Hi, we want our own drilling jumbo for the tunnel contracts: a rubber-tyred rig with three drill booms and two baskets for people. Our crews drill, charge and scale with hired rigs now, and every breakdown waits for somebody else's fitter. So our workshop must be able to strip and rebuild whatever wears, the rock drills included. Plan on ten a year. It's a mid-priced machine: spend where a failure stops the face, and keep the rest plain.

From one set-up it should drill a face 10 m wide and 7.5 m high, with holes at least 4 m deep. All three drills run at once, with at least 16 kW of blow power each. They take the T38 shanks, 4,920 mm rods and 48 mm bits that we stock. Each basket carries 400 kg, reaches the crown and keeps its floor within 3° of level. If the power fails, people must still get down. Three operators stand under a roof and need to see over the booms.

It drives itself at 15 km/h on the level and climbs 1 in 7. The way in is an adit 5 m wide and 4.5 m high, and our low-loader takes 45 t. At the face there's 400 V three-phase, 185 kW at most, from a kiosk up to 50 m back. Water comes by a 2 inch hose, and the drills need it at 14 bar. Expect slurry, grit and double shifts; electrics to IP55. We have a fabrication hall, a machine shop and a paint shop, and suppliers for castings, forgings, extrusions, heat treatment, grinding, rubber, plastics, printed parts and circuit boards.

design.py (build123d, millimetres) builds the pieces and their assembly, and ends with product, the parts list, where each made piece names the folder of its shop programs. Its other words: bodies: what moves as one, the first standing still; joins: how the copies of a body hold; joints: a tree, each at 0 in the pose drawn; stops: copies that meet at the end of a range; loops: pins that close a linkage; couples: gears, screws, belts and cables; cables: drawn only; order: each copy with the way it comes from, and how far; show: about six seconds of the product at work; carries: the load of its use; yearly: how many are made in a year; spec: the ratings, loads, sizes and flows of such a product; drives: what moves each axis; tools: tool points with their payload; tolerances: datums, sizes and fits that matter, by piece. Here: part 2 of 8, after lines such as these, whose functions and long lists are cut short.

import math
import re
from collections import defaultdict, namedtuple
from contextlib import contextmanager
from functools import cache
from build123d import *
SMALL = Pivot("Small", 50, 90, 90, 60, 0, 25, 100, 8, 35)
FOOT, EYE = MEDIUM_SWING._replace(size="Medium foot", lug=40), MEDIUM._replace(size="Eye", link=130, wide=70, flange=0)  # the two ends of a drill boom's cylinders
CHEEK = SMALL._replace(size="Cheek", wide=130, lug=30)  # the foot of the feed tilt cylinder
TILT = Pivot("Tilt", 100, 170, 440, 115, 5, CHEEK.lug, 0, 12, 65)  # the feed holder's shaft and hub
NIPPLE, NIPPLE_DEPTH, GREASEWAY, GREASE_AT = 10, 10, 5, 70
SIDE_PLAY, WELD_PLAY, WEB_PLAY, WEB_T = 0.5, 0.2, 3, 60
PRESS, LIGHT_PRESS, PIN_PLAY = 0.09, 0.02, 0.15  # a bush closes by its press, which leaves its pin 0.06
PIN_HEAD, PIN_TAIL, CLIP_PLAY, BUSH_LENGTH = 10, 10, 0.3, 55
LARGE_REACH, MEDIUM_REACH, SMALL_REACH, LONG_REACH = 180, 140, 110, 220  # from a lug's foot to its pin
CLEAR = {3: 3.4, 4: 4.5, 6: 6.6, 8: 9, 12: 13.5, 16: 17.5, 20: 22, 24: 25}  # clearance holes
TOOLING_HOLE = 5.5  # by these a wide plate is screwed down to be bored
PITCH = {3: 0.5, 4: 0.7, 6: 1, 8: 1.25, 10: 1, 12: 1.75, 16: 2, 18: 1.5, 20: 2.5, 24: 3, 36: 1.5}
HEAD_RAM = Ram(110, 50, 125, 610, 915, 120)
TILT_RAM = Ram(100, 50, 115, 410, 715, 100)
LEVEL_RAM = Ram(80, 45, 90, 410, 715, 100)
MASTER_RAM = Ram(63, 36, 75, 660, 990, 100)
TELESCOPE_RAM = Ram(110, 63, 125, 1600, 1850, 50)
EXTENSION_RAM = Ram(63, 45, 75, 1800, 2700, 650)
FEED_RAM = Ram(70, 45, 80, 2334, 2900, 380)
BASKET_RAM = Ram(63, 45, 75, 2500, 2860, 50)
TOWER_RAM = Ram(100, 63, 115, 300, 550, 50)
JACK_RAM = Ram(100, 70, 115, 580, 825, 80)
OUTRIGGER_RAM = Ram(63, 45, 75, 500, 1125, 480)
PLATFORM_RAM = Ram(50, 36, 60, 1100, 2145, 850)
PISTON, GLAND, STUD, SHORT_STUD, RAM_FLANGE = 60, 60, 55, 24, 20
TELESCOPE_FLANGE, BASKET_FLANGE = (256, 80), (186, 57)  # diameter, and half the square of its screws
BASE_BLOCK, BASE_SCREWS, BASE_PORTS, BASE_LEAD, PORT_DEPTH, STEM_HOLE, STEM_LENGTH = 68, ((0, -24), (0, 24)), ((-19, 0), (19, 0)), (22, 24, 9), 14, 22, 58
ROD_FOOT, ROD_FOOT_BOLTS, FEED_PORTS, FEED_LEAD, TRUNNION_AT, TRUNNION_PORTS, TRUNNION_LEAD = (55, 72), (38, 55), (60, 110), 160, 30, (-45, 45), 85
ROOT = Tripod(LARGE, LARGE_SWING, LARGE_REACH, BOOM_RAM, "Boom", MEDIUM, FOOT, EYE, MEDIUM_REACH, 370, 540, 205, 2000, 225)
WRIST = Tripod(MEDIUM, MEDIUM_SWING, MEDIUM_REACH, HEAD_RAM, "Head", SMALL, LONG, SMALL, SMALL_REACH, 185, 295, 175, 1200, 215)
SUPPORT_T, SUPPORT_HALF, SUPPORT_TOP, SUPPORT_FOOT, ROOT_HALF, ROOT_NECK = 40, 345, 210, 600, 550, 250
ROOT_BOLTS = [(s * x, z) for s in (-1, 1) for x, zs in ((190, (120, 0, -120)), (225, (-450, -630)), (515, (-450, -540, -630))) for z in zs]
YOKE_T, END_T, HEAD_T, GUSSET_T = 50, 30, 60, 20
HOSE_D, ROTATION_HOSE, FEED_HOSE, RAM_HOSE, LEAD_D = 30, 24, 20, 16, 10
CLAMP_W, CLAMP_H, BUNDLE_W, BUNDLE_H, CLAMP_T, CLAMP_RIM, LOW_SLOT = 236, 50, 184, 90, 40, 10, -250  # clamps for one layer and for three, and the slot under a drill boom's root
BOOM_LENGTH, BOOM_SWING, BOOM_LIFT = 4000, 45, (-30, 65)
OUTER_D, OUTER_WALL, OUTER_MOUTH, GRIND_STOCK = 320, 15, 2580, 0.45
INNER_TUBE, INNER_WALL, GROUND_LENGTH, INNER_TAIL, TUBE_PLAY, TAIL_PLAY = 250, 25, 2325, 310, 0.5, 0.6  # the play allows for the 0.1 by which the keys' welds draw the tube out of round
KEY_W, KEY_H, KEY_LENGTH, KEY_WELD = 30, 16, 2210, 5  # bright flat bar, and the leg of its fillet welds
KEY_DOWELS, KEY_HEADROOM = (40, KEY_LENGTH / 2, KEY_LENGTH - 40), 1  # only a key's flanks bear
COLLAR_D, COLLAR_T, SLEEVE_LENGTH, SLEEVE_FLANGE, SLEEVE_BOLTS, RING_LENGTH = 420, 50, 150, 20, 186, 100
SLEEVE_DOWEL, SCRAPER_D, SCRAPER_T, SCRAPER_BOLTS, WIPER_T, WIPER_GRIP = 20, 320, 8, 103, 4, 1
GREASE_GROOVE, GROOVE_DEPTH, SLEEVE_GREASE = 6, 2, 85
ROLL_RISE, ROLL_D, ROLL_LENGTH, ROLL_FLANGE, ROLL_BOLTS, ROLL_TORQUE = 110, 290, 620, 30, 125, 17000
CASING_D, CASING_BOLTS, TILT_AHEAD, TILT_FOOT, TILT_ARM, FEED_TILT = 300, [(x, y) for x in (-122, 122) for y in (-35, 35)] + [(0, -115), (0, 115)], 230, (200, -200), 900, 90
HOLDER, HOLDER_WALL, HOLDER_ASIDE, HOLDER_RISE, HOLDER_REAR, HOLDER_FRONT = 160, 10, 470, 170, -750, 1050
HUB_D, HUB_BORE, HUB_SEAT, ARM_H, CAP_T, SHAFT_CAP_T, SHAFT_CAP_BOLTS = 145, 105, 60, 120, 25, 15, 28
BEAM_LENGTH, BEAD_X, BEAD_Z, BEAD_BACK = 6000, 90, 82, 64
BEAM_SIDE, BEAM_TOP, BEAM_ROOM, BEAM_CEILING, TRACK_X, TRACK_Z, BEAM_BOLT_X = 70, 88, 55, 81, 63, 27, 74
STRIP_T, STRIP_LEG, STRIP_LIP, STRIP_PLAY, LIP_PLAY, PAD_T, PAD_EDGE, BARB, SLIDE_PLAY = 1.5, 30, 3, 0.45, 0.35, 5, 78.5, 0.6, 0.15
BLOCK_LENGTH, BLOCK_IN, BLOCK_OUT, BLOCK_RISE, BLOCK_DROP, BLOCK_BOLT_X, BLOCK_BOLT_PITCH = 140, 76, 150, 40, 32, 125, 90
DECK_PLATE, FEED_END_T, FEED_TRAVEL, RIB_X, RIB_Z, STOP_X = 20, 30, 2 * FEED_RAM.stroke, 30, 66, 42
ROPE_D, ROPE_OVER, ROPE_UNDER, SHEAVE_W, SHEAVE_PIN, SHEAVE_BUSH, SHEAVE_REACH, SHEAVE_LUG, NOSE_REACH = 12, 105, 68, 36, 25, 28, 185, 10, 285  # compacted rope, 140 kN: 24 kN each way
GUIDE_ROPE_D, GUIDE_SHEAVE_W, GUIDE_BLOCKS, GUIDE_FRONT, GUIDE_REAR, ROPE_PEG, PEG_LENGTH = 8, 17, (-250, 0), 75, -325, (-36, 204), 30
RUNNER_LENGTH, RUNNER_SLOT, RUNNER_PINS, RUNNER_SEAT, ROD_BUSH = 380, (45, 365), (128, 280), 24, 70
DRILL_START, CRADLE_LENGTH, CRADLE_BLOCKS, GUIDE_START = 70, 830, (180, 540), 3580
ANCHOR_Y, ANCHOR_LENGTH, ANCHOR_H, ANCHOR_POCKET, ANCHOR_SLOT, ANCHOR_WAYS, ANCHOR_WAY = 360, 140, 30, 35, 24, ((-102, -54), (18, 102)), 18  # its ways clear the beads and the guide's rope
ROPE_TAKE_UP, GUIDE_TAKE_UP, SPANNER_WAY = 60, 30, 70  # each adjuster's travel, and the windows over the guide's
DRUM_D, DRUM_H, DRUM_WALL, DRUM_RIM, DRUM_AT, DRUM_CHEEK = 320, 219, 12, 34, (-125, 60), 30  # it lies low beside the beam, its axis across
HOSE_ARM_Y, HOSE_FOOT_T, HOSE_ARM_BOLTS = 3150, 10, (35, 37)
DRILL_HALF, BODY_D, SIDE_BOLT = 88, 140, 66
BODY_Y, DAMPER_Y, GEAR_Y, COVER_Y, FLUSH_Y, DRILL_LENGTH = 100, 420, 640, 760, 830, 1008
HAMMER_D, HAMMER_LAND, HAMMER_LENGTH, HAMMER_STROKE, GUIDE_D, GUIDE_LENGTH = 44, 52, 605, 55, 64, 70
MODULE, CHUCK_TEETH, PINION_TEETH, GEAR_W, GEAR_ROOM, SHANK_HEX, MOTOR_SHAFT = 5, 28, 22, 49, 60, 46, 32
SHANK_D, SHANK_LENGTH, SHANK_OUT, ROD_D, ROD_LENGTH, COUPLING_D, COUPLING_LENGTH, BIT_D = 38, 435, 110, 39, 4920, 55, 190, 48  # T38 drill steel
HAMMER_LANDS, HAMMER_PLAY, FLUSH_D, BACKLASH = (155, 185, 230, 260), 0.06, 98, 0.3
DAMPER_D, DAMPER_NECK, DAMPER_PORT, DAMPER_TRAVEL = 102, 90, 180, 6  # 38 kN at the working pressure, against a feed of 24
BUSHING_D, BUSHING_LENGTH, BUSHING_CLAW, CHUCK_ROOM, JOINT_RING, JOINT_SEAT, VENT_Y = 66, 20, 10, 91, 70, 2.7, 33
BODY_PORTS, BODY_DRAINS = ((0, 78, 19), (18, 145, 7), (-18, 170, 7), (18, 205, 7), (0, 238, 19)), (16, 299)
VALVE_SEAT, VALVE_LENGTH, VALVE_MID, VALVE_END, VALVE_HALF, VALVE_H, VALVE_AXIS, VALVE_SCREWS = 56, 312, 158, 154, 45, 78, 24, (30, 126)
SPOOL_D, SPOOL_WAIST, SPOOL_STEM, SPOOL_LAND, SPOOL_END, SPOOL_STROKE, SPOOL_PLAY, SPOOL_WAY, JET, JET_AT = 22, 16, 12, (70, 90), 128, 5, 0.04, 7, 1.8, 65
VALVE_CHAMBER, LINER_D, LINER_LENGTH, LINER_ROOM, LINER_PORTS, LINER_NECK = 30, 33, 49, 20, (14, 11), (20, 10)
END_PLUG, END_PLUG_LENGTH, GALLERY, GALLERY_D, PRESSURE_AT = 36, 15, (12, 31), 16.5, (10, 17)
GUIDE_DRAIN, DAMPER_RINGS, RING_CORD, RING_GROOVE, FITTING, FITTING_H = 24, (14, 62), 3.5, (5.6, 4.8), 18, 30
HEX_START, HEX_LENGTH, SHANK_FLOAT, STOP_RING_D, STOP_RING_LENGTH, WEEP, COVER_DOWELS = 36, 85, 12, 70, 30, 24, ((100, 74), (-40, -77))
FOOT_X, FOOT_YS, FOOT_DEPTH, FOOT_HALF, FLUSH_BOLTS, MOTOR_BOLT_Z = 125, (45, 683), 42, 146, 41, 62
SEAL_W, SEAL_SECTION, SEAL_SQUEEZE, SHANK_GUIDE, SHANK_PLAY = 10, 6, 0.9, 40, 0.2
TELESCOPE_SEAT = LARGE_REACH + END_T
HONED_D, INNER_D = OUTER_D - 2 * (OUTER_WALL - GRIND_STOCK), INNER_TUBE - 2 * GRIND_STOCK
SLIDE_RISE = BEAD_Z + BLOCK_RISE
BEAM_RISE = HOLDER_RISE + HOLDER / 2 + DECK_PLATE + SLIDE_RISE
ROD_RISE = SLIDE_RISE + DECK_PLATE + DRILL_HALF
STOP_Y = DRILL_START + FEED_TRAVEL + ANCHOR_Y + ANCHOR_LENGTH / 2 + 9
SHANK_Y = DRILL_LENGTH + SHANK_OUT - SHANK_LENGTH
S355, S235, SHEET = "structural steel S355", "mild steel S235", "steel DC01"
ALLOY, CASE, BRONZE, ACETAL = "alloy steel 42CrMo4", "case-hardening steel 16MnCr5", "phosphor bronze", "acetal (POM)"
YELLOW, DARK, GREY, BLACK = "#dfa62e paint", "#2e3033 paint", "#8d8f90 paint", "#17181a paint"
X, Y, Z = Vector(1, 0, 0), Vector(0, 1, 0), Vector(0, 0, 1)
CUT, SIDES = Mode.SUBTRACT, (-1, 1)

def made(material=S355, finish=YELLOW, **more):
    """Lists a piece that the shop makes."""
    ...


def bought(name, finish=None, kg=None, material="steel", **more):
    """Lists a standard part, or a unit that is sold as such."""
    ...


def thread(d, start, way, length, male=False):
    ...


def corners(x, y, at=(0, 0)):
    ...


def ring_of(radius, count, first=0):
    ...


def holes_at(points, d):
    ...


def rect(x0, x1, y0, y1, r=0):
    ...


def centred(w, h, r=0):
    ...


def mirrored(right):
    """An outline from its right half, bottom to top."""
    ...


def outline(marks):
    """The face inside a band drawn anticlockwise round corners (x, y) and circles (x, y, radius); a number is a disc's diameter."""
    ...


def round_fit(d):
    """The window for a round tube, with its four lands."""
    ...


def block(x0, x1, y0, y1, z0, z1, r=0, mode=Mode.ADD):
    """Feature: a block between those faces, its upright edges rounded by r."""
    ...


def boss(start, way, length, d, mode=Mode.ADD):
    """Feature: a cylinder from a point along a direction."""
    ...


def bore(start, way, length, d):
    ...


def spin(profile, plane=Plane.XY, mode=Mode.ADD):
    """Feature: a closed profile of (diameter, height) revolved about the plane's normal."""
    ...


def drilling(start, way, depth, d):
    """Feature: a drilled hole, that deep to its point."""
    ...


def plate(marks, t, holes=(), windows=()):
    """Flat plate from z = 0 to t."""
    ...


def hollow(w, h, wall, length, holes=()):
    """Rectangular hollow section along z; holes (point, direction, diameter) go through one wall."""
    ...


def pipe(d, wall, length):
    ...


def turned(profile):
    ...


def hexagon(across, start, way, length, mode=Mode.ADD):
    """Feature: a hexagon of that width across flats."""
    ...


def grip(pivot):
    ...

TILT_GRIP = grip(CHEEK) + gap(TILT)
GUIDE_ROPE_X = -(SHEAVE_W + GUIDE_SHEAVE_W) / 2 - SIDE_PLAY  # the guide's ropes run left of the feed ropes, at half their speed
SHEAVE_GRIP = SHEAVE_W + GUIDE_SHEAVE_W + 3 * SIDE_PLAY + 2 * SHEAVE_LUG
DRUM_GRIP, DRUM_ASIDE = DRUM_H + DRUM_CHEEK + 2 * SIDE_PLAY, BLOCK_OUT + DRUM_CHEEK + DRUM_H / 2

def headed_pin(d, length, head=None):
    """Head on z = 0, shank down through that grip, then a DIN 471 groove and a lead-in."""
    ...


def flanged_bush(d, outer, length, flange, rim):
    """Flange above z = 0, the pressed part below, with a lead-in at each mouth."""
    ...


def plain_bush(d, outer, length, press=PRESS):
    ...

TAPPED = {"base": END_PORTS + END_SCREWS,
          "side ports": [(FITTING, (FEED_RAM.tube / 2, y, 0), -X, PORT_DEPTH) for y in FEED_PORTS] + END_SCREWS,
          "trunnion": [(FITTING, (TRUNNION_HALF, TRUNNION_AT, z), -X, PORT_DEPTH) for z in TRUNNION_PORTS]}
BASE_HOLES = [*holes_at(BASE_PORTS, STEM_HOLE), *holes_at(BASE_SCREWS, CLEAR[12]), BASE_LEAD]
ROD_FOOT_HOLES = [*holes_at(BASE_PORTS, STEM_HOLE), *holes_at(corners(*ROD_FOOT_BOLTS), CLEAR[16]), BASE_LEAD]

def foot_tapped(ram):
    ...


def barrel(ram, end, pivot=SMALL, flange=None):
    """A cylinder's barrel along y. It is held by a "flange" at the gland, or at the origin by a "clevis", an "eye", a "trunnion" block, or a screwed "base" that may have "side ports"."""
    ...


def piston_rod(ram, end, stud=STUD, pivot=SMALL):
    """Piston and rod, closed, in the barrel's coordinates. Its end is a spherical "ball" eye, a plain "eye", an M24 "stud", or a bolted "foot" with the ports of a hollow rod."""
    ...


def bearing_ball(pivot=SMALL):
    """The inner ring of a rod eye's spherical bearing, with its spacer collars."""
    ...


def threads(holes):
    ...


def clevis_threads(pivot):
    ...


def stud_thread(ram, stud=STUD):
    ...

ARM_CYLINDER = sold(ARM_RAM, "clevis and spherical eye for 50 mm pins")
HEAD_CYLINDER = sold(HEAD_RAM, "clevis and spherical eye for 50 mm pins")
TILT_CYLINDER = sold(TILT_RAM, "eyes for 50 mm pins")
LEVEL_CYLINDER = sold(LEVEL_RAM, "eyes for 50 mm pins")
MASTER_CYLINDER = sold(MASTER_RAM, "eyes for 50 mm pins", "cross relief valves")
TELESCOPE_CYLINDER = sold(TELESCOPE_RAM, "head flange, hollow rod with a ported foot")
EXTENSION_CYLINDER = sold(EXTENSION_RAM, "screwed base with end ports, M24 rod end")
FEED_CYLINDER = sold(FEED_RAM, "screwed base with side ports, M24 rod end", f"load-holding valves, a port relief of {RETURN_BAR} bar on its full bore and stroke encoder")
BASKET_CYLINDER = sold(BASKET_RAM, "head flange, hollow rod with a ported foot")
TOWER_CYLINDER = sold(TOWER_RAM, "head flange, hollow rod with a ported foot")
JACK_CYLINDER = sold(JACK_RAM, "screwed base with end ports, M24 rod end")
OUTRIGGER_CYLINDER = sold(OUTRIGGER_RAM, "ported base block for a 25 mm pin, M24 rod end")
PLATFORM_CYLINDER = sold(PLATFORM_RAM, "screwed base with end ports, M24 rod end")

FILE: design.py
@bought(ARM_CYLINDER, "steel")
def make_arm_cylinder_ball():
    return bearing_ball()


@bought(HEAD_CYLINDER, DARK, threads=clevis_threads(SMALL))
def make_head_cylinder_barrel():
    return barrel(HEAD_RAM, "clevis")


@bought(HEAD_CYLINDER, "chrome")
def make_head_cylinder_rod():
    return piston_rod(HEAD_RAM, "ball")


@bought(HEAD_CYLINDER, "steel")
def make_head_cylinder_ball():
    return bearing_ball()


@bought(TILT_CYLINDER, DARK)
def make_tilt_cylinder_barrel():
    return barrel(TILT_RAM, "eye", CHEEK)


@bought(TILT_CYLINDER, "chrome")
def make_tilt_cylinder_rod():
    return piston_rod(TILT_RAM, "eye")


@bought(LEVEL_CYLINDER, DARK)
def make_level_cylinder_barrel():
    return barrel(LEVEL_RAM, "eye")


@bought(LEVEL_CYLINDER, "chrome")
def make_level_cylinder_rod():
    return piston_rod(LEVEL_RAM, "eye")


@bought(MASTER_CYLINDER, DARK)
def make_master_cylinder_barrel():
    return barrel(MASTER_RAM, "eye")


@bought(MASTER_CYLINDER, "chrome")
def make_master_cylinder_rod():
    return piston_rod(MASTER_RAM, "eye")


@bought(TELESCOPE_CYLINDER, DARK)
def make_telescope_cylinder_barrel():
    return barrel(TELESCOPE_RAM, "flange", flange=TELESCOPE_FLANGE)


@bought(TELESCOPE_CYLINDER, "chrome", threads=threads(foot_tapped(TELESCOPE_RAM)))
def make_telescope_cylinder_rod():
    return piston_rod(TELESCOPE_RAM, "foot")


@bought(EXTENSION_CYLINDER, DARK, threads=threads(TAPPED["base"]))
def make_extension_cylinder_barrel():
    return barrel(EXTENSION_RAM, "base")


@bought(EXTENSION_CYLINDER, "chrome", threads=stud_thread(EXTENSION_RAM))
def make_extension_cylinder_rod():
    return piston_rod(EXTENSION_RAM, "stud")


@bought(FEED_CYLINDER, DARK, threads=threads(TAPPED["side ports"]))
def make_feed_cylinder_barrel():
    return barrel(FEED_RAM, "side ports")


@bought(FEED_CYLINDER, "chrome", threads=stud_thread(FEED_RAM, SHORT_STUD))
def make_feed_cylinder_rod():
    return piston_rod(FEED_RAM, "stud", SHORT_STUD)


@bought(BASKET_CYLINDER, DARK)
def make_basket_cylinder_barrel():
    return barrel(BASKET_RAM, "flange", flange=BASKET_FLANGE)


@bought(BASKET_CYLINDER, "chrome", threads=threads(foot_tapped(BASKET_RAM)))
def make_basket_cylinder_rod():
    return piston_rod(BASKET_RAM, "foot")


@bought(TOWER_CYLINDER, DARK)
def make_tower_cylinder_barrel():
    return barrel(TOWER_RAM, "flange", flange=BASKET_FLANGE)


@bought(TOWER_CYLINDER, "chrome", threads=threads(foot_tapped(TOWER_RAM)))
def make_tower_cylinder_rod():
    return piston_rod(TOWER_RAM, "foot")


@bought(JACK_CYLINDER, DARK, threads=threads(TAPPED["base"]))
def make_jack_cylinder_barrel():
    return barrel(JACK_RAM, "base")


@bought(JACK_CYLINDER, "chrome", threads=stud_thread(JACK_RAM))
def make_jack_cylinder_rod():
    return piston_rod(JACK_RAM, "stud")


@bought(OUTRIGGER_CYLINDER, DARK, threads=threads(TAPPED["trunnion"]))
def make_outrigger_cylinder_barrel():
    return barrel(OUTRIGGER_RAM, "trunnion")


@bought(OUTRIGGER_CYLINDER, "chrome", threads=stud_thread(OUTRIGGER_RAM))
def make_outrigger_cylinder_rod():
    return piston_rod(OUTRIGGER_RAM, "stud")


@bought(PLATFORM_CYLINDER, DARK, threads=threads(TAPPED["base"]))
def make_platform_cylinder_barrel():
    return barrel(PLATFORM_RAM, "base")


@bought(PLATFORM_CYLINDER, "chrome", threads=stud_thread(PLATFORM_RAM))
def make_platform_cylinder_rod():
    return piston_rod(PLATFORM_RAM, "stud")


# ================================================================ drill boom

def hose_slot(x=0, z=0):
    """Under a drill boom's root, for the lines to its own three cylinders."""
    return rect(x - 65, x + 65, z + LOW_SLOT - 38, z + LOW_SLOT + 38, 15)


@made()
def make_support_plate():
    half = grip(FOOT) / 2 - 15
    edge = [(ROOT_HALF - 20, -ROOT.below - half, 20), (ROOT_HALF - 20, half - ROOT.below, 20), (ROOT.aside, -350), (ROOT_NECK, -200), (ROOT_NECK - 30, SUPPORT_TOP - 30, 30)]
    return plate(mirrored(edge), SUPPORT_T, holes_at(ROOT_BOLTS, CLEAR[24]), [hose_slot()])


BOOM_NIPPLES = INNER_TAIL + RING_LENGTH / 2, OUTER_MOUTH - SLEEVE_GREASE  # over the tail ring when the telescope is in, and over the sleeve


@made()
def make_outer_boom():
    with BuildPart() as part:
        add(pipe(OUTER_D, (OUTER_D - HONED_D) / 2, OUTER_MOUTH - TELESCOPE_SEAT))
        for y in BOOM_NIPPLES:
            bore((0, 0, y - TELESCOPE_SEAT), Y, OUTER_D, NIPPLE)
    return part.part


@made()
def make_root_plate():
    return plate(centred(OUTER_D + 26, OUTER_D + 26, 80), END_T, ROD_FOOT_HOLES)


def yoke(tripod, d, rim):
    """A collar round a boom, with an ear for each cylinder's fork."""
    wide, high = grip(tripod.eye) / 2 + 8, tripod.eye.link / 2 + 12
    with BuildSketch() as collar:
        Circle(rim / 2)
        for side in SIDES:
            x, z = side * tripod.head_aside, -tripod.head_below
            add(outline(rect(x - wide, x + wide, z - high, z + high, 12)))
            Polygon(*[(0, 0), (0, -d / 2), (x - side * (wide - 4), z - high + 4), (x + side * (wide - 4), z + high - 4), (side * d / 2, -d / 4)][::side], align=None)
    return plate(collar.face(), YOKE_T, windows=[round_fit(d)])


@made()
def make_outer_yoke():
    return yoke(ROOT, OUTER_D, COLLAR_D)


YOKE_FACE = ROOT.ahead + ROOT.eye_reach + YOKE_T


@made()
def make_outer_gusset():
    """One stands behind each cylinder's fork, from the yoke to the collar; a pair backs each basket arm's yoke too."""
    length = OUTER_MOUTH - COLLAR_T - YOKE_FACE
    return plate([(0, 0), (length, 0), (length, (COLLAR_D - OUTER_D) / 2), (0, round(math.hypot(ROOT.head_aside, ROOT.head_below), -1) + 40 - OUTER_D / 2)], GUSSET_T)


COLLAR_BOLTS, COLLAR_DOWELS = ring_of(SLEEVE_BOLTS, 4, 65), ring_of(SLEEVE_BOLTS, 4, 20)


@made()
def make_mouth_collar():
    return plate(COLLAR_D, COLLAR_T, [*holes_at(COLLAR_BOLTS, 16), *holes_at(COLLAR_DOWELS, SLEEVE_DOWEL)], [round_fit(OUTER_D)])


@made(BRONZE, "bronze")
def make_mouth_sleeve():
    """Its seat carries the boom's weight, and four dowels its torque."""
    seat, slide = HONED_D - 0.1, INNER_D + TUBE_PLAY
    with BuildPart() as part:
        spin([(slide + 2, SLEEVE_FLANGE), (COLLAR_D, SLEEVE_FLANGE), (COLLAR_D, 0), (seat, 0), (seat, 2 - SLEEVE_LENGTH), (seat - 2, -SLEEVE_LENGTH),
              (slide, -SLEEVE_LENGTH), (slide, SLEEVE_FLANGE - 1)])
        bore((0, 0, -SLEEVE_GREASE - GREASE_GROOVE / 2), Z, GREASE_GROOVE, slide + 2 * GROOVE_DEPTH)  # leads the grease round, and to the keys
        bore((0, 0, -SLEEVE_GREASE), Y, OUTER_D, GREASEWAY)
        extrude(outline(keyways(TUBE_PLAY, KEY_HEADROOM)), 2 * SLEEVE_LENGTH, both=True, mode=CUT)
        for points, d, deep in ((COLLAR_BOLTS, CLEAR[16], SLEEVE_FLANGE), (COLLAR_DOWELS, SLEEVE_DOWEL, SLEEVE_FLANGE), (corners(SCRAPER_BOLTS, SCRAPER_BOLTS), 6, 17)):
            for p in points:
                bore((*p, SLEEVE_FLANGE), -Z, deep, d)
    return part.part


def keyways(play, headroom=0):
    """The outline of both keys and their welds, that much wider."""
    flank, top = (KEY_W + play) / 2, KEY_TOP + play / 2
    toe = top - KEY_H + KEY_WELD - 1
    half = [(toe - 2 * KEY_WELD, flank + 2 * KEY_WELD), (toe, flank), (top + headroom, flank)]
    return mirrored([(x, -y) for x, y in half] + half[::-1])


def keyed_ring(t, play):
    """A flat ring on the sleeve's face, that much wider than the inner boom and its keys."""
    return plate(SCRAPER_D, t, [(0, 0, INNER_D + play), *holes_at(corners(SCRAPER_BOLTS, SCRAPER_BOLTS), CLEAR[6])], [keyways(play)])


@made("rubber NBR", "black rubber")
def make_boom_wiper():
    """Grips tube and keys all round, and keeps drill slurry out of the sleeve."""
    return keyed_ring(WIPER_T, -WIPER_GRIP)


@made(ACETAL, "black plastic")
def make_boom_scraper():
    """Holds the wiper, and takes the crust off the tube ahead of it."""
    return keyed_ring(SCRAPER_T, 2)


KEY_FLOOR, KEY_TOP = INNER_D / 2, INNER_D / 2 + KEY_H


@made(S355, DARK)
def make_inner_boom():
    """Ground and greased where it slides."""
    length, hole = BOOM_LENGTH - MEDIUM_REACH - END_T - INNER_TAIL, INNER_TUBE - 2 * INNER_WALL
    with BuildPart() as part:
        spin([(hole, 0), (INNER_D, 0), (INNER_D, GROUND_LENGTH), (INNER_TUBE, GROUND_LENGTH), (INNER_TUBE, length), (hole, length)])
        for x, y in corners(TELESCOPE_FLANGE[1], TELESCOPE_FLANGE[1]):
            bore((x, y, 0), Z, 42, 12)
        for side in SIDES:
            for z in KEY_DOWELS:
                bore((side * KEY_FLOOR, 0, RING_LENGTH + z), -X * side, 18, 10)
    return part.part


@made(S355, "steel")
def make_boom_key():
    """Three dowels hold it in line while it is welded; two fillet welds over its whole length carry the head's torque into the tube."""
    with BuildPart() as part:
        add(plate(rect(-KEY_W / 2, KEY_W / 2, KEY_FLOOR, KEY_TOP), KEY_LENGTH))
        for z in KEY_DOWELS:
            bore((0, KEY_TOP, z), -Y, KEY_H, 10)
    return part.part


@made(BRONZE, "bronze")
def make_tail_ring():
    """Lies between the keys and the telescope cylinder's flange; a groove leads the grease round it."""
    slide, near, far = HONED_D - TAIL_PLAY, (RING_LENGTH - GREASE_GROOVE) / 2, (RING_LENGTH + GREASE_GROOVE) / 2
    groove = [(slide, far), (slide - 2 * GROOVE_DEPTH, far), (slide - 2 * GROOVE_DEPTH, near), (slide, near)]
    return turned([(INNER_D + 2, RING_LENGTH), (slide - 2, RING_LENGTH), (slide, RING_LENGTH - 2), *groove, (slide, 2), (slide - 2, 0), (INNER_D + 2, 0), (INNER_D + 0.1, 1),
                   (INNER_D + 0.1, RING_LENGTH - 1)])


@made(S355, DARK)
def make_wrist_plate():
    return plate(INNER_TUBE + 26, END_T)


@made(S355, DARK)
def make_inner_yoke():
    return yoke(WRIST, INNER_TUBE, INNER_TUBE + 70)


@made(S355, DARK)
def make_head_plate():
    edge = [(WRIST.aside + 62, -WRIST.below - 130, 18), (WRIST.aside + 62, -WRIST.below + 130, 18), (95, 110, 30)]
    return plate(mirrored(edge), HEAD_T, holes_at(corners(ROLL_BOLTS, ROLL_BOLTS, (0, -ROLL_RISE)), 20))


ROLL_UNIT = f"helical rotary actuator, piston 190, {ROLL_TORQUE // 1000} kNm, 360 degrees, 210 bar, with its own bearings, load-holding valves and encoder"


@bought(ROLL_UNIT, DARK, 170)
def make_roll_actuator_case():
    with BuildPart() as part:
        block(-ROLL_BOLTS - 22, ROLL_BOLTS + 22, -ROLL_BOLTS - 22, ROLL_BOLTS + 22, 0, ROLL_FLANGE, 22)
        spin([(0, 0), (ROLL_D - 20, 0), (ROLL_D - 20, ROLL_LENGTH - 130), (ROLL_D, ROLL_LENGTH - 120), (ROLL_D, ROLL_LENGTH), (160, ROLL_LENGTH), (160, 100), (190, 100), (190, 50), (0, 50)])
        block(-45, 45, 100, ROLL_D / 2 + 20, 180, 330, 6)  # valve block
        for x, y in corners(ROLL_BOLTS, ROLL_BOLTS):
            bore((x, y, 0), Z, ROLL_FLANGE, CLEAR[20])
    return part.part


@bought(ROLL_UNIT, "steel", 85, threads=[thread(20, (*p, ROLL_LENGTH + 40), -Z, 35) for p in CASING_BOLTS])
def make_roll_actuator_shaft():
    with BuildPart() as part:
        spin([(0, 50.2), (189.8, 50.2), (189.8, 99.8), (159.9, 99.8), (159.9, ROLL_LENGTH + 0.2), (ROLL_D, ROLL_LENGTH + 0.2), (ROLL_D, ROLL_LENGTH + 40), (0, ROLL_LENGTH + 40)])
        for p in CASING_BOLTS:
            bore((*p, ROLL_LENGTH + 40), -Z, 35, 20)
    return part.part


@made(S355, DARK)
def make_casing_flange():
    return plate(CASING_D, END_T, holes_at(CASING_BOLTS, CLEAR[20]))


@made(S355, DARK)
def make_casing_cheek():
    locks = [(-TILT.lock_at, 0, TILT.lock), (TILT_FOOT[0] - CHEEK.lock_at, TILT_FOOT[1], CHEEK.lock)]
    return plate([(-TILT_AHEAD, -110), (*TILT_FOOT, CHEEK.link / 2), (0, 0, TILT.link / 2), (-TILT_AHEAD, 110)], CHEEK.lug,
                 [(0, 0, TILT.pin), (*TILT_FOOT, CHEEK.pin), *locks, *holes_at([(-150, 50), (-150, -70), (95, -50), (70, -140)], TOOLING_HOLE)])


@made(ALLOY, "steel")
def make_tilt_shaft():
    shank, head = TILT.pin - PIN_PLAY, 2 * (TILT.lock_at + TILT.lock)
    with BuildPart() as part:
        spin([(0, PIN_HEAD), (head - 2, PIN_HEAD), (head, PIN_HEAD - 1), (head, 0), (shank, 0), (shank, 2 - TILT_GRIP), (shank - 2, -TILT_GRIP), (0, -TILT_GRIP)])
        bore((TILT.lock_at, 0, 0), Z, PIN_HEAD, CLEAR[TILT.lock])
        for p in ring_of(SHAFT_CAP_BOLTS, 3):
            bore((*p, -TILT_GRIP), Z, 40, 16)
    return part.part


@made(S355, "zinc steel")
def make_tilt_shaft_cap():
    """Bolted hard on the shaft's end: it keeps the holder on, and is the thrust face of the outer bush."""
    return plate(TILT.bush + 20, SHAFT_CAP_T, holes_at(ring_of(SHAFT_CAP_BOLTS, 3), CLEAR[16]))


@made(S355, DARK)
def make_holder_hub():
    seat = [(HUB_D - 2, 0), (TILT.bush + 2, 0), (TILT.bush, 1), (TILT.bush, HUB_SEAT), (HUB_BORE, HUB_SEAT)]
    with BuildPart() as part:
        spin(seat + [(d, TILT.wide - z) for d, z in reversed(seat)])
        bore((-HUB_D / 2, 0, TILT.wide / 2), X, HUB_D / 2, NIPPLE)
    return part.part


@made(S355, DARK)
def make_holder_web():
    top = HOLDER_RISE - HOLDER / 2
    return plate([(0, 0, top - 2), (250, top - 20), (250, top), (-250, top), (-250, top - 20)], GUSSET_T, [(0, 0, HUB_D - 2 + WELD_PLAY)])


@made(S355, DARK)
def make_holder_tube():
    return hollow(HOLDER, HOLDER, HOLDER_WALL, HOLDER_FRONT - HOLDER_REAR)


@made()
def make_tube_cap():
    return plate(centred(HOLDER, HOLDER, 12), CAP_T, BASE_HOLES)


@made(S355, DARK)
def make_holder_rear_cap():
    return plate(centred(HOLDER, HOLDER, 12), CAP_T, [(0, 0, EXTENSION_RAM.tube + 1)])


@made(S355, DARK)
def make_tilt_arm():
    return hollow(140, ARM_H, HOLDER_WALL, HOLDER_ASIDE - HOLDER / 2 + grip(SMALL) / 2 + 15)


def block_bolts(y=0):
    return corners(BLOCK_BOLT_X, BLOCK_BOLT_PITCH / 2, (0, y))


@made(S355, DARK)
def make_holder_saddle():
    return plate(centred(2 * BLOCK_OUT, BLOCK_LENGTH + 20, 10), DECK_PLATE, holes_at(block_bolts(), CLEAR[16]))


# ================================================================ feed

def vee(offset):
    """How far out a bead's apex lies, that far off its faces."""
    return BEAD_X + offset * math.sqrt(2)


@made("aluminium 6063-T6", "#55585c paint")
def make_feed_beam():
    def flank(up):
        """From a bead's tip along one flank, and round the lip that holds the strip's edge."""
        marks = [(4, -STRIP_T), (STRIP_LEG + STRIP_PLAY, -STRIP_T), (STRIP_LEG + STRIP_PLAY, LIP_PLAY), (STRIP_LEG - STRIP_LIP, LIP_PLAY), (STRIP_LEG - STRIP_LIP, STRIP_LIP), (STRIP_LEG + STRIP_LIP, STRIP_LIP)]
        return [(vee(STRIP_T) - (along - out) / math.sqrt(2), BEAD_Z + up * (along + out) / math.sqrt(2)) for along, out in marks]

    skin = [(BEAM_SIDE, 48), *flank(-1)[::-1], *flank(1), (BEAD_BACK, BEAD_Z + 18), (BEAD_BACK, BEAM_TOP)]
    room = [(TRACK_X, TRACK_Z), (BEAM_ROOM, TRACK_Z), (BEAM_ROOM, BEAM_CEILING)]
    ribbed = [*room[:2], (BEAM_ROOM, RIB_Z), (RIB_X, RIB_Z), (RIB_X, BEAM_CEILING)]
    whole = lambda lower, upper: mirrored([(x, -z) for x, z in reversed(lower)] + upper)
    with BuildPart() as part:
        with BuildSketch():
            add(outline(whole(skin, skin)))
            add(outline(whole(room, ribbed)), mode=CUT)
        extrude(amount=BEAM_LENGTH, dir=Z)
        for x, y in corners(BEAM_BOLT_X, BEAD_Z):
            bore((x, y, 0), Z, 34, 12)
            bore((x, y, BEAM_LENGTH), -Z, 34, 12)
        bore((-STOP_X, BEAM_TOP, STOP_Y), -Y, BEAM_TOP - RIB_Z, 12)  # the cradle's end stop
        for side in SIDES:  # for either hand: the ways for the feed cylinder's fittings and lead, and the hose arm's bolts
            for z in (*FEED_PORTS, FEED_LEAD):
                bore((side * BEAM_SIDE, 0, z), -X * side, BEAM_SIDE - TRACK_X, STEM_HOLE)
            for z, y in corners(*HOSE_ARM_BOLTS, (HOSE_ARM_Y, 0)):
                bore((side * BEAM_SIDE, y, z), -X * side, BEAM_SIDE - BEAM_ROOM, 8)
    return part.part


@made("stainless steel 304", "stainless steel")
def make_guide_strip():
    """An angle that slides on under a bead's lips, between the end plates."""
    return plate([(0, 0), (STRIP_LEG, 0), (STRIP_LEG, STRIP_T), (STRIP_T, STRIP_T), (STRIP_T, STRIP_LEG), (0, STRIP_LEG)], BEAM_LENGTH)


@made("aluminium 6063-T6", "aluminium")
def make_slide_block():
    apex = vee(STRIP_T + SLIDE_PLAY + PAD_T)
    mouth = apex - PAD_EDGE
    catch = [(BLOCK_IN, mouth), (PAD_EDGE - 1, mouth - BARB), (PAD_EDGE, mouth - BARB), (PAD_EDGE, mouth)]  # the pad snaps in behind it
    with BuildPart() as part:
        with BuildSketch(Plane.XY.offset(-BLOCK_LENGTH / 2)):
            add(outline([(BLOCK_IN, -BLOCK_DROP), (BLOCK_OUT - 20, -BLOCK_DROP), (BLOCK_OUT, 20 - BLOCK_DROP), (BLOCK_OUT, BLOCK_RISE), (BLOCK_IN, BLOCK_RISE),
                         *catch, (apex, 0), *[(x, -z) for x, z in reversed(catch)]]))
        extrude(amount=BLOCK_LENGTH, dir=Z)
        for side in SIDES:
            bore((BLOCK_BOLT_X, BLOCK_RISE, side * BLOCK_BOLT_PITCH / 2), -Y, 40, 16)
    return part.part


@made("PA12", "black plastic")
def make_slide_pad():
    inner, outer = vee(STRIP_T + SLIDE_PLAY), vee(STRIP_T + SLIDE_PLAY + PAD_T)
    liner = lambda apex: outline([(PAD_EDGE, PAD_EDGE - apex), (apex, 0), (PAD_EDGE, apex - PAD_EDGE), (PAD_EDGE, inner - PAD_EDGE), (inner, 0), (PAD_EDGE, PAD_EDGE - inner)])
    with BuildPart() as part:
        extrude(liner(outer), BLOCK_LENGTH / 2 + 0.1, dir=Z, both=True)
        for side in SIDES:  # lips that grip the block's ends
            extrude(Pos(0, 0, side * (BLOCK_LENGTH / 2 + 0.1)) * liner(outer + 7), PAD_T, dir=Z * side)
    return part.part


def end_plate(marks, holes, side):
    """The guide's ropes pass on that side of the feed ropes."""
    ways = [[(0, z, 19), (side * GUIDE_ROPE_X, z, 19)] for z in (-ROPE_UNDER, ROPE_OVER + 3)]
    return plate(marks, FEED_END_T, [*holes_at(corners(BEAM_BOLT_X, BEAD_Z), CLEAR[12]), (0, ROPE_UNDER, 24), *holes], ways)


@made(S355, DARK)
def make_rear_end_plate():
    drop = HOLDER_RISE - BEAM_RISE
    return end_plate(mirrored([(0, drop, 40), (BEAD_X - 5, -BEAD_Z - 5, 15), (BEAD_X - 5, BEAD_Z + 43, 15)]), [*holes_at(BASE_SCREWS, CLEAR[12]), (0, drop, CLEAR[24])], 1)


@made(S355, DARK)
def make_front_end_plate():
    return end_plate([(5 - BEAD_X, -BEAD_Z - 5, 15), (BEAD_X - 5, -BEAD_Z - 5, 15), (BEAD_X - 5, BEAD_Z + 5, 15), (0, ROD_RISE, 60), (5 - BEAD_X, BEAD_Z + 5, 15)],
                     [(0, ROD_RISE, ROD_BUSH), *holes_at(corners(45, 90, (0, 60)), TOOLING_HOLE)], -1)


@made(S355, DARK)
def make_sheave_cheek():
    """Cut away at its foot for the spanner on the rope adjuster."""
    return plate([(0, -55), (NOSE_REACH, -55), (NOSE_REACH, 55), (SHEAVE_REACH - 25, 55), (SHEAVE_REACH - 75, 10), (0, 10)], SHEAVE_LUG, [(SHEAVE_REACH, 0, SHEAVE_PIN)])


def rope_adjuster(d, across, length, rope):
    """A hollow screw with its lock nut. The plain end of the rope is threaded through it and gripped by a split cone."""
    with BuildPart() as part:
        hexagon(across, (0, 0, 0), Z, d / 2)
        boss((0, 0, -length), Z, length + d, d)
        hexagon(across - 4, (0, 0, d), Z, d / 2)
        bore((0, 0, -length), Z, length + 1.5 * d, rope + 1)
    return part.part


@bought("rope adjuster M24 x 90, hollow, with lock nut and split cone for a 12 mm rope", "zinc steel", 0.45, threads=[thread(24, (0, 0, 0), -Z, FEED_END_T + ROPE_TAKE_UP, True)])
def make_rope_adjuster():
    return rope_adjuster(24, 36, FEED_END_T + ROPE_TAKE_UP, ROPE_D)


@bought("rope adjuster M16 x 50, hollow, with lock nut and split cone for an 8 mm rope", "zinc steel", 0.13, threads=[thread(16, (0, 0, 0), -Z, DECK_PLATE + GUIDE_TAKE_UP, True)])
def make_guide_rope_adjuster():
    return rope_adjuster(16, 24, DECK_PLATE + GUIDE_TAKE_UP, GUIDE_ROPE_D)


@bought("shoulder screw ISO 7379 20 x 30, M16, with thread lock", "blackened steel", threads=[thread(16, (0, 0, 0), -Z, 27, True)])
def make_rope_peg():
    """The eyes of the guide's two ropes lie on its shoulder."""
    with BuildPart() as part:
        spin([(0, -27), (16, -27), (16, 0), (20, 0), (20, PEG_LENGTH), (30, PEG_LENGTH), (30, PEG_LENGTH + 14), (0, PEG_LENGTH + 14)])
        hexagon(10, (0, 0, PEG_LENGTH + 14), -Z, 8, CUT)
    return part.part


@made()
def make_feed_guard():
    return plate(centred(290, 150, 10), SHEAVE_LUG)


@made(S355, DARK)
def make_nose_plate():
    return plate(centred(130, 130, 20), DECK_PLATE, [(0, 0, 16)])


@bought("rubber buffer 125 x 50, M16 stud", "black rubber", 1.1, "rubber NR", threads=[thread(16, (0, 0, 0), -Z, 18, True)])
def make_nose_buffer():
    return turned([(0, -18), (16, -18), (16, 0), (125, 0), (125, 25), (95, 50), (0, 50)])


def sheave(pitch, wide, rope):
    r = rope / 2 + 0.5
    with BuildPart() as part:
        Cylinder(pitch / 2 + 6, wide)
        Cylinder(SHEAVE_BUSH / 2, wide, mode=CUT)
        revolve(Plane.XZ * outline([(pitch / 2, 0, r), (pitch / 2 + 10, 0, r)]), Axis.Z, mode=CUT)
    return part.part


@made("ductile iron", "cast iron")
def make_end_sheave():
    return sheave(ROPE_OVER + ROPE_UNDER, SHEAVE_W, ROPE_D)


@made("ductile iron", "cast iron")
def make_runner_sheave():
    return sheave(2 * ROPE_UNDER, SHEAVE_W, ROPE_D)

@made("ductile iron", "cast iron")
def make_guide_sheave():
    return sheave(ROPE_OVER + ROPE_UNDER, GUIDE_SHEAVE_W, GUIDE_ROPE_D)


def wrapped_bush(length):
    return plain_bush(SHEAVE_PIN, SHEAVE_BUSH, length, 0.05)


@bought("wrapped steel bush ISO 3547 25 x 28 x 30, PTFE-lined, for 140 MPa", "bronze")
def make_sheave_bush():
    return wrapped_bush(30)


@bought("wrapped steel bush ISO 3547 25 x 28 x 15, PTFE-lined, for 140 MPa", "bronze")
def make_guide_sheave_bush():
    return wrapped_bush(15)


@made(ALLOY, "steel")
def make_sheave_pin():
    return headed_pin(SHEAVE_PIN, SHEAVE_GRIP)


@made(ALLOY, "steel")
def make_runner_pin():
    """Its thicker end is pressed into one cheek of the runner."""
    half, d, seat = TRACK_X - 3, SHEAVE_PIN - PIN_PLAY, SHEAVE_PIN + 0.05
    return turned([(0, half), (d - 2, half), (seat, half - 1), (seat, RUNNER_SEAT), (d, RUNNER_SEAT - 1), (d, 1 - half), (d - 2, -half), (0, -half)])


@made("ductile iron", "cast iron")
def make_sheave_runner():
    """Screwed on the feed cylinder's rod; it slides in the beam's two tracks."""
    with BuildPart() as part:
        block(0.5 - TRACK_X, TRACK_X - 0.5, 0, RUNNER_LENGTH, 0.5 - TRACK_Z, TRACK_Z - 0.5)
        block(-SHEAVE_W / 2 - SIDE_PLAY, SHEAVE_W / 2 + SIDE_PLAY, *RUNNER_SLOT, -TRACK_Z, TRACK_Z, 10, CUT)
        for y in RUNNER_PINS:
            bore((-TRACK_X, y, 0), X, 2 * TRACK_X, SHEAVE_PIN)
        bore((0, 0, 0), Y, 40, 24)
        bore((*ROPE_PEG, 0.5 - TRACK_Z), Z, 38, 16)
    return part.part


@made("aluminium 6061-T6", "aluminium")
def make_cylinder_saddle():
    """Carries the feed cylinder's free end in the tracks. Warmed, it slips over the barrel."""
    return plate(mirrored([(20, -52), (TRACK_X - 13, 0.5 - TRACK_Z), (TRACK_X - 0.5, 0.5 - TRACK_Z), (TRACK_X - 0.5, TRACK_Z - 0.5), (TRACK_X - 13, TRACK_Z - 0.5), (20, 52)]), DECK_PLATE,
                 [(0, 0, FEED_RAM.tube - PRESS)])


CRADLE_BOLTS = [p for y in CRADLE_BLOCKS for p in block_bolts(y)] + [(s * FOOT_X, ANCHOR_Y) for s in SIDES]
DRILL_BOLTS, CRADLE_DOWELS = [(s * FOOT_X, y) for s in SIDES for y in FOOT_YS], [(0, FOOT_YS[0]), (0, ANCHOR_Y)]


@made("aluminium 6061-T6", DARK)
def make_cradle():
    """A dowel each takes the drill's thrust and the ropes' pull; all bolts lie along the edges, where a spanner reaches them."""
    return plate(rect(-BLOCK_OUT, BLOCK_OUT, 0, CRADLE_LENGTH, 15), DECK_PLATE, holes_at(CRADLE_BOLTS + DRILL_BOLTS, CLEAR[16]) + holes_at(CRADLE_DOWELS, SLEEVE_DOWEL))


@made(S355, "zinc steel")
def make_rope_anchor():
    """Each feed rope is laid into a slot, with its swaged ball in the pocket; the cradle then shuts them in."""
    top = ANCHOR_H / 2
    with BuildPart() as part:
        block(-BLOCK_OUT, BLOCK_OUT, -top, top, -ANCHOR_LENGTH / 2, ANCHOR_LENGTH / 2)
        bore((0, top, 0), -Y, ANCHOR_H, SLEEVE_DOWEL)
        for way in ANCHOR_WAYS:
            block(*way, -top, ANCHOR_WAY - top, -ANCHOR_LENGTH, ANCHOR_LENGTH, mode=CUT)
        for side in SIDES:
            bore((side * FOOT_X, top, 0), -Y, ANCHOR_H, 16)
            bore((0, top, side * ANCHOR_POCKET), -Y, ANCHOR_H, 25)
            block(-(ROPE_D + 1) / 2, (ROPE_D + 1) / 2, top - ANCHOR_SLOT, top, *sorted((side * ANCHOR_POCKET, side * ANCHOR_LENGTH)), mode=CUT)
    return part.part


@made(S355, YELLOW)
def make_guide_carriage():
    ways = [rect(8 - SPANNER_WAY, SPANNER_WAY - 20, y, y + SPANNER_WAY, 8) for y in (GUIDE_REAR + DECK_PLATE, GUIDE_FRONT - DECK_PLATE - SPANNER_WAY)]  # the ropes are tensioned through these
    return plate(rect(-BLOCK_OUT, BLOCK_OUT, GUIDE_REAR, GUIDE_FRONT, 10), DECK_PLATE, holes_at([p for y in GUIDE_BLOCKS for p in block_bolts(y)], CLEAR[16]), ways)


@made(S355, YELLOW)
def make_guide_rope_lug():
    return plate(rect(-18, 18, -14, SLIDE_RISE - ROPE_OVER), DECK_PLATE, [(0, 0, 16)])


HOSE_WRAP, DRUM_SCREWS = (DRUM_D + HOSE_D) / 2 + 3, ring_of((DRUM_D - DRUM_WALL) / 2, 4, 45)


@made(S355, DARK)
def make_hose_arm():
    """Holds the hoses' fixed end in line with the drum's underside; its neck passes between the slide blocks."""
    root, neck, seat = BEAM_SIDE + HOSE_FOOT_T, BLOCK_OUT + 10, DRUM_AT[1] - HOSE_WRAP + CLAMP_H / 2
    return plate([(root, -35), (neck, -35), (DRUM_ASIDE - CLAMP_W / 2, seat), (DRUM_ASIDE + CLAMP_W / 2, seat), (DRUM_ASIDE + CLAMP_W / 2, seat + 15), (neck, 35), (root, 35)], GUSSET_T)


@made(S355, DARK)
def make_hose_arm_foot():
    return plate(centred(2 * HOSE_ARM_BOLTS[0] + 24, 94, 6), HOSE_FOOT_T, holes_at(corners(*HOSE_ARM_BOLTS), CLEAR[8]))


@made(S355, YELLOW)
def make_middle_rod_guide():
    return plate([(-80, 0), (80, 0), (0, DRILL_HALF, 60)], DECK_PLATE, [(0, DRILL_HALF, ROD_BUSH)])


@made(BRONZE, "bronze")
def make_rod_bush():
    return flanged_bush(ROD_D + 1, ROD_BUSH, DECK_PLATE, 8, 88)


@made("aluminium 6061-T6", BLACK)
def make_hose_drum():
    """A length of tube, with a flange screwed on each end."""
    length = DRUM_H - 2 * DRUM_WALL
    with BuildPart() as part:
        add(pipe(DRUM_D, DRUM_WALL, length))
        for p in DRUM_SCREWS:
            bore((*p, 0), Z, 20, 6)
            bore((*p, length), -Z, 20, 6)
    return part.part


@made(ACETAL, "black plastic")
def make_drum_flange():
    """It is the drum's bearing too."""
    return plate(DRUM_D + 2 * DRUM_RIM, DRUM_WALL, [(0, 0, SHEAVE_PIN), *holes_at(DRUM_SCREWS, CLEAR[6])])


@made()
def make_drum_cheek():
    top = SLIDE_RISE + DECK_PLATE + 15 - DRUM_AT[1]
    return plate([(0, 0, 40), (50, top), (-50, top)], DRUM_CHEEK, [(0, 0, SHEAVE_PIN)])


@made(ALLOY, "steel")
def make_drum_pin():
    """The same pin holds each outrigger's cylinder."""
    return headed_pin(SHEAVE_PIN, DRUM_GRIP)


# ================================================================ rock drill: each piece lies along z, with y up

def drill_foot(side):
    """The corners of a housing's flank that spreads into a foot, from the bottom up."""
    return [(side * (FOOT_HALF - 8), 8 - DRILL_HALF, 8), (side * (FOOT_HALF - 16), FOOT_DEPTH - DRILL_HALF, 16), (side * (DRILL_HALF - 16), DRILL_HALF - 16, 16)]


@made(ALLOY, BLACK)
def make_back_head():
    """Behind its seal the piston's tail runs dry, in a vented pocket."""
    with BuildPart() as part:
        extrude(outline(mirrored(drill_foot(1))), BODY_Y, dir=Z)
        bore((0, 0, BODY_Y), -Z, 4, BODY_D)  # pilot of the cylinder body
        bore((0, 0, BODY_Y), -Z, 4 + SEAL_W, HAMMER_D + 2 * SEAL_SECTION)
        bore((0, 0, BODY_Y), -Z, BODY_Y - SHANK_Y + HAMMER_LENGTH + HAMMER_STROKE, HAMMER_D + 6)
        bore((0, DRILL_HALF, VENT_Y), -Y, DRILL_HALF, FITTING)
        for p in corners(SIDE_BOLT, SIDE_BOLT):
            bore((*p, 0), Z, BODY_Y, CLEAR[16])
        for x, d in ((-FOOT_X, 16), (0, SLEEVE_DOWEL), (FOOT_X, 16)):
            bore((x, -DRILL_HALF, FOOT_YS[0]), Y, FOOT_DEPTH, d)
    return part.part


@bought("breather M18 x 1.5 with a sintered filter and splash cap", "brass", 0.05, "brass", threads=[thread(FITTING, (0, 0, 0), -Z, 10, True)])
def make_breather():
    with BuildPart() as part:
        spin([(0, -10), (FITTING, -10), (FITTING, 10), (26, 10), (26, 20), (20, 24), (0, 24)])
        hexagon(24, (0, 0, 0), Z, 7)
        bore((0, 0, -10), Z, 28, 13)
        bore((-13, 0, 14), X, 26, 6)
    return part.part


VALVE_TOP, RETURN_AT = VALVE_H - VALVE_AXIS, SPOOL_LAND[1] + LINER_PORTS[0]
# The valve's galleries, each tapped at its mouth (mouth, the way in, depth). Lengthwise run the return, drilled from both ends, and the two pilots
END_GALLERIES = [((x, GALLERY[1], end * VALVE_END), Z * -end, VALVE_END - end * z + 10) for end, (_, pilot, _) in zip(SIDES, BODY_PORTS[1::2]) for x, z in ((-GALLERY[0], 0), (GALLERY[0], pilot - VALVE_MID))]
RETURN_GALLERIES = [((-GALLERY[0], VALVE_TOP, end * RETURN_AT), -Y, VALVE_TOP - 3) for end in SIDES]
PRESSURE_GALLERIES = [((PRESSURE_AT[0], VALVE_TOP, PRESSURE_AT[1]), -Y, VALVE_TOP + 3), ((VALVE_HALF, GALLERY[1], PRESSURE_AT[1]), -X, VALVE_HALF - PRESSURE_AT[0] + 3)]
PILOT_DROPS = [((GALLERY[0] - 3, VALVE_TOP, end * (VALVE_END - END_PLUG_LENGTH - LINER_NECK[1] / 2 - 1)), -Y, VALVE_TOP - 6) for end in SIDES]  # from the pilots into the rooms behind the stems


@made(ALLOY, BLACK)
def make_percussion_valve():
    """The valve's block lies on the flank of the drill's body; z is the spool's axis."""
    plug = VALVE_END - END_PLUG_LENGTH
    half = [(SPOOL_D, SPOOL_LAND[0]), (VALVE_CHAMBER, SPOOL_LAND[0]), (VALVE_CHAMBER, SPOOL_LAND[1]), (LINER_D, SPOOL_LAND[1]), (LINER_D, plug - 6),
            (END_PLUG - PITCH[END_PLUG], plug - 6), (END_PLUG - PITCH[END_PLUG], plug - 3), (END_PLUG, plug - 3), (END_PLUG, VALVE_END), (0, VALVE_END)]
    with BuildPart() as part:
        block(-VALVE_HALF, VALVE_HALF, -VALVE_AXIS, VALVE_TOP, -VALVE_END, VALVE_END)
        spin(half + [(d, -z) for d, z in reversed(half)], mode=CUT)
        for x, z, d in BODY_PORTS:
            drilling((x, -VALVE_AXIS, z - VALVE_MID), Y, VALVE_AXIS + (GALLERY[1] + 4) * bool(x), d)
            bore((x, -VALVE_AXIS, z - VALVE_MID), Y, JOINT_SEAT, d + 2 + 2 * RING_CORD)
        for mouth, way, depth in END_GALLERIES + RETURN_GALLERIES + PRESSURE_GALLERIES:
            drilling(mouth, way, depth, GALLERY_D)
            bore(mouth, way, PORT_DEPTH, FITTING)
        for mouth, way, depth in PILOT_DROPS:
            drilling(mouth, way, depth, NIPPLE - PITCH[NIPPLE])
            bore(mouth, way, NIPPLE_DEPTH, NIPPLE)
        for x, z in corners(*VALVE_SCREWS):
            bore((x, -VALVE_AXIS, z), Y, VALVE_H, CLEAR[12])
    return part.part


@made(CASE, "steel")
def make_valve_spool():
    """Its collars stop on the liners; each stem is drilled to its jet in the waist."""
    land, stem, collar = SPOOL_D - SPOOL_PLAY, SPOOL_STEM - SPOOL_PLAY, SPOOL_LAND[1] + LINER_ROOM - SPOOL_STROKE / 2
    half = [(SPOOL_WAIST, SPOOL_LAND[0]), (land, SPOOL_LAND[0]), (land, SPOOL_LAND[1]), (SPOOL_WAIST, SPOOL_LAND[1]), (SPOOL_WAIST, collar), (stem, collar),
            (stem, SPOOL_END - 0.5), (stem - 1, SPOOL_END), (0, SPOOL_END)]
    with BuildPart() as part:
        spin(half + [(d, -z) for d, z in reversed(half)])
        for end in SIDES:
            drilling((0, 0, end * SPOOL_END), Z * -end, SPOOL_END - JET_AT + 4, SPOOL_WAY)
            bore((0, 0, end * JET_AT), Y, SPOOL_WAIST, JET)
    part.part.profile = [(d, -z) for d, z in reversed(half)] + half
    return part.part


@made(CASE, "steel")
def make_valve_liner():
    """Its nose is the return's control edge, and its tail guides the spool's stem; the end plug holds it on its shoulder."""
    seat, (port, d), (neck, short) = LINER_D + LIGHT_PRESS, LINER_PORTS, LINER_NECK
    with BuildPart() as part:
        spin([(SPOOL_D, 0), (LINER_D - 1, 0), (seat, 1), (seat, port - 7), (LINER_D - 6, port - 7), (LINER_D - 6, port + 7), (seat, port + 7), (seat, LINER_LENGTH - short),
              (neck, LINER_LENGTH - short), (neck, LINER_LENGTH), (SPOOL_STEM, LINER_LENGTH), (SPOOL_STEM, LINER_ROOM), (SPOOL_D, LINER_ROOM)])
        for way in (X, Y, -X, -Y):
            bore((0, 0, port), way, LINER_D, d)
        bore((0, -neck, LINER_LENGTH - 4), Y, 2 * neck, GREASEWAY)
    return part.part


def socket_plug(d, length, key):
    with BuildPart() as part:
        boss((0, 0, 0), -Z, length, d)
        hexagon(key, (0, 0, 0), -Z, length / 2, CUT)
    return part.part


@bought("hexagon socket plug DIN 906 M36 x 1.5, with thread sealant", "zinc steel", threads=[thread(END_PLUG, (0, 0, 0), -Z, END_PLUG_LENGTH, True)])
def make_plug_m36():
    return socket_plug(END_PLUG, END_PLUG_LENGTH, 19)


@bought("hexagon socket plug DIN 906 M18 x 1.5, with thread sealant", "zinc steel", threads=[thread(FITTING, (0, 0, 0), -Z, 10, True)])
def make_plug_m18():
    return socket_plug(FITTING, 10, 8)


@bought("hexagon socket plug DIN 906 M10 x 1, with thread sealant", "zinc steel", threads=[thread(NIPPLE, (0, 0, 0), -Z, 8, True)])
def make_plug_m10():
    return socket_plug(NIPPLE, 8, 5)


@bought("hose fitting, taper thread M18 x 1.5, 315 bar", "zinc steel", 0.08, threads=[thread(FITTING, (0, 0, 0), -Z, 10, True)])
def make_hose_fitting():
    with BuildPart() as part:
        boss((0, 0, -10), Z, FITTING_H + 10, FITTING)
        hexagon(24, (0, 0, 3), Z, 10)
        bore((0, 0, -10), Z, FITTING_H + 10, 12)
    return part.part


@made(ALLOY, BLACK)
def make_drill_body():
    length, pilot = DAMPER_Y - BODY_Y, BODY_D - 0.1
    with BuildPart() as part:
        spin([(GUIDE_D, -4), (pilot - 2, -4), (pilot, -3), (pilot, length - 1), (pilot - 2, length), (GUIDE_D, length), (GUIDE_D, length - GUIDE_LENGTH), (HAMMER_LAND, length - GUIDE_LENGTH),
              (HAMMER_LAND, GUIDE_LENGTH - 4), (GUIDE_D, GUIDE_LENGTH - 4)])
        for z, way in ((-4, Z), (length, -Z)):  # the O-rings of its two joints
            bore((0, 0, z), way, JOINT_SEAT, JOINT_RING + 2 * RING_CORD)
        block(-BODY_D, BODY_D, VALVE_SEAT, BODY_D, 0, VALVE_LENGTH, mode=CUT)  # the valve's seat
        for x, z, d in BODY_PORTS:
            bore((x, VALVE_SEAT, z), -Y, VALVE_SEAT, d)
        for z in BODY_DRAINS:  # what leaks past the guides
            bore((0, 0, z), X, BODY_D, 7)
            bore((BODY_D / 2, 0, z), -X, 22, FITTING)
        for x, z in corners(*VALVE_SCREWS, (0, VALVE_MID)):
            bore((x, VALVE_SEAT, z), -Y, 28, 12)
    return part.part


@made(BRONZE, "bronze")
def make_piston_guide():
    """Shut in between a shoulder and the next housing. Its outer end is relieved inside and out, and drains what leaks past it, so the seal sees no pressure."""
    seat, neck = GUIDE_D + LIGHT_PRESS, GUIDE_LENGTH - GUIDE_DRAIN
    with BuildPart() as part:
        spin([(HAMMER_D + 4, GUIDE_LENGTH), (GUIDE_D - 4, GUIDE_LENGTH), (GUIDE_D - 4, neck), (seat, neck), (seat, 1), (GUIDE_D - 1, 0), (HAMMER_D, 0), (HAMMER_D, neck), (HAMMER_D + 4, neck + 2)])
        bore((0, -GUIDE_D, neck + GUIDE_DRAIN / 2), Y, 2 * GUIDE_D, 7)
    return part.part


@made(CASE, "steel")
def make_impact_piston():
    stem, land = HAMMER_D - HAMMER_PLAY, HAMMER_LAND - HAMMER_PLAY
    lands = [p for a, b in (HAMMER_LANDS[:2], HAMMER_LANDS[2:]) for p in ((stem, a), (land, a), (land, b), (stem, b))]
    return turned([(0, 0), (stem - 2, 0), (stem, 1), *lands, (stem, HAMMER_LENGTH - 3), (SHANK_D, HAMMER_LENGTH), (0, HAMMER_LENGTH)])


@made(ALLOY, BLACK)
def make_damper_housing():
    length, rim = GEAR_Y - DAMPER_Y, BODY_D + 14
    with BuildPart() as part:
        spin([(BODY_D, -6), (rim, -6), (rim, 30), (BODY_D - 0.1, 40), (BODY_D - 0.1, length + 4), (DAMPER_D, length + 4), (DAMPER_D, length - 40), (DAMPER_NECK, length - 40), (DAMPER_NECK, length - 80),
              (HAMMER_D + 0.4, length - 80), (HAMMER_D + 0.4, SEAL_W), (HAMMER_D + 2 * SEAL_SECTION, SEAL_W), (HAMMER_D + 2 * SEAL_SECTION, 0), (BODY_D, 0)])
        for way in (Y, -X):  # damper oil, and its accumulator
            bore((0, 0, DAMPER_PORT), way, BODY_D / 2, FITTING)
    return part.part


def rod_seal(d):
    """As it is moulded: its lip is narrower than the rod, and its back wider than its seat."""
    outside, lip = d + 2 * SEAL_SECTION + 0.4, d - 2 * SEAL_SQUEEZE
    return turned([(d + 0.4, 0), (outside, 0), (outside, SEAL_W), (d + 0.4, SEAL_W), (lip, SEAL_W - 3), (lip, 3)])


@bought("polyurethane rod seal for rock drills 44 x 56 x 10", "black rubber", 0.012, "rubber PU")
def make_piston_seal():
    return rod_seal(HAMMER_D)


@bought("NBR flushing seal 38 x 50 x 10", "black rubber", 0.01, "rubber NBR")
def make_flushing_seal():
    return rod_seal(SHANK_D)


@made(BRONZE, "bronze")
def make_shank_guide():
    return plain_bush(SHANK_D + 0.2, SHANK_D + 2 * SEAL_SECTION, SHANK_GUIDE)


SLEEVE_Y, BUSHING_Y, CHUCK_END = GEAR_Y - 80 + DAMPER_TRAVEL, SHANK_Y + HEX_START - BUSHING_LENGTH, 84
BUSHING_FLOAT = COVER_Y - GEAR_ROOM / 2 - CHUCK_END + CHUCK_ROOM - BUSHING_Y - BUSHING_LENGTH - BUSHING_CLAW  # from the damper sleeve's nose to the chuck's shoulder


@made(CASE, "steel")
def make_damper_sleeve():
    """The oil holds it forward on the gear housing, which sets the shank's place for the blow; the recoil drives it back against the accumulator."""
    (depth, wide), small, large, nose = RING_GROOVE, DAMPER_NECK - HAMMER_PLAY, DAMPER_D - HAMMER_PLAY, BUSHING_Y - SLEEVE_Y
    groove = lambda d, z: [(d, z - wide / 2), (d - depth, z - wide / 2), (d - depth, z + wide / 2), (d, z + wide / 2)]
    return turned([(HAMMER_D + 1, 0), (DAMPER_NECK - 2, 0), (small, 1), *groove(small, DAMPER_RINGS[0]), (small, 41), (DAMPER_D - 2, 41), (large, 42), *groove(large, DAMPER_RINGS[1]), (large, 78),
                   (BUSHING_D - 1, 78), (BUSHING_D - 1, nose), (HAMMER_D + 1, nose)])


@made(BRONZE, "bronze")
def make_chuck_bushing():
    """The shank's thrust face. Two claws on the shank's flats turn it, and it runs in the oil mist on the damper sleeve's nose."""
    top = BUSHING_LENGTH + BUSHING_CLAW
    with BuildPart() as part:
        add(plain_bush(SHANK_D + 0.3, BUSHING_D, top, -SHANK_PLAY))
        block(-BUSHING_D, BUSHING_D, -SHANK_HEX / 2, SHANK_HEX / 2, BUSHING_LENGTH, top, mode=CUT)
    return part.part


def o_ring(inside):
    with BuildPart() as part:
        Torus((inside + RING_CORD) / 2, RING_CORD / 2)
    return part.part


@bought("ORING 84x3.5")
def make_rear_damper_ring():
    return o_ring(84)


@bought("ORING 96x3.5")
def make_front_damper_ring():
    return o_ring(96)


@bought("ORING 70x3.5")
def make_joint_ring():
    return o_ring(JOINT_RING)
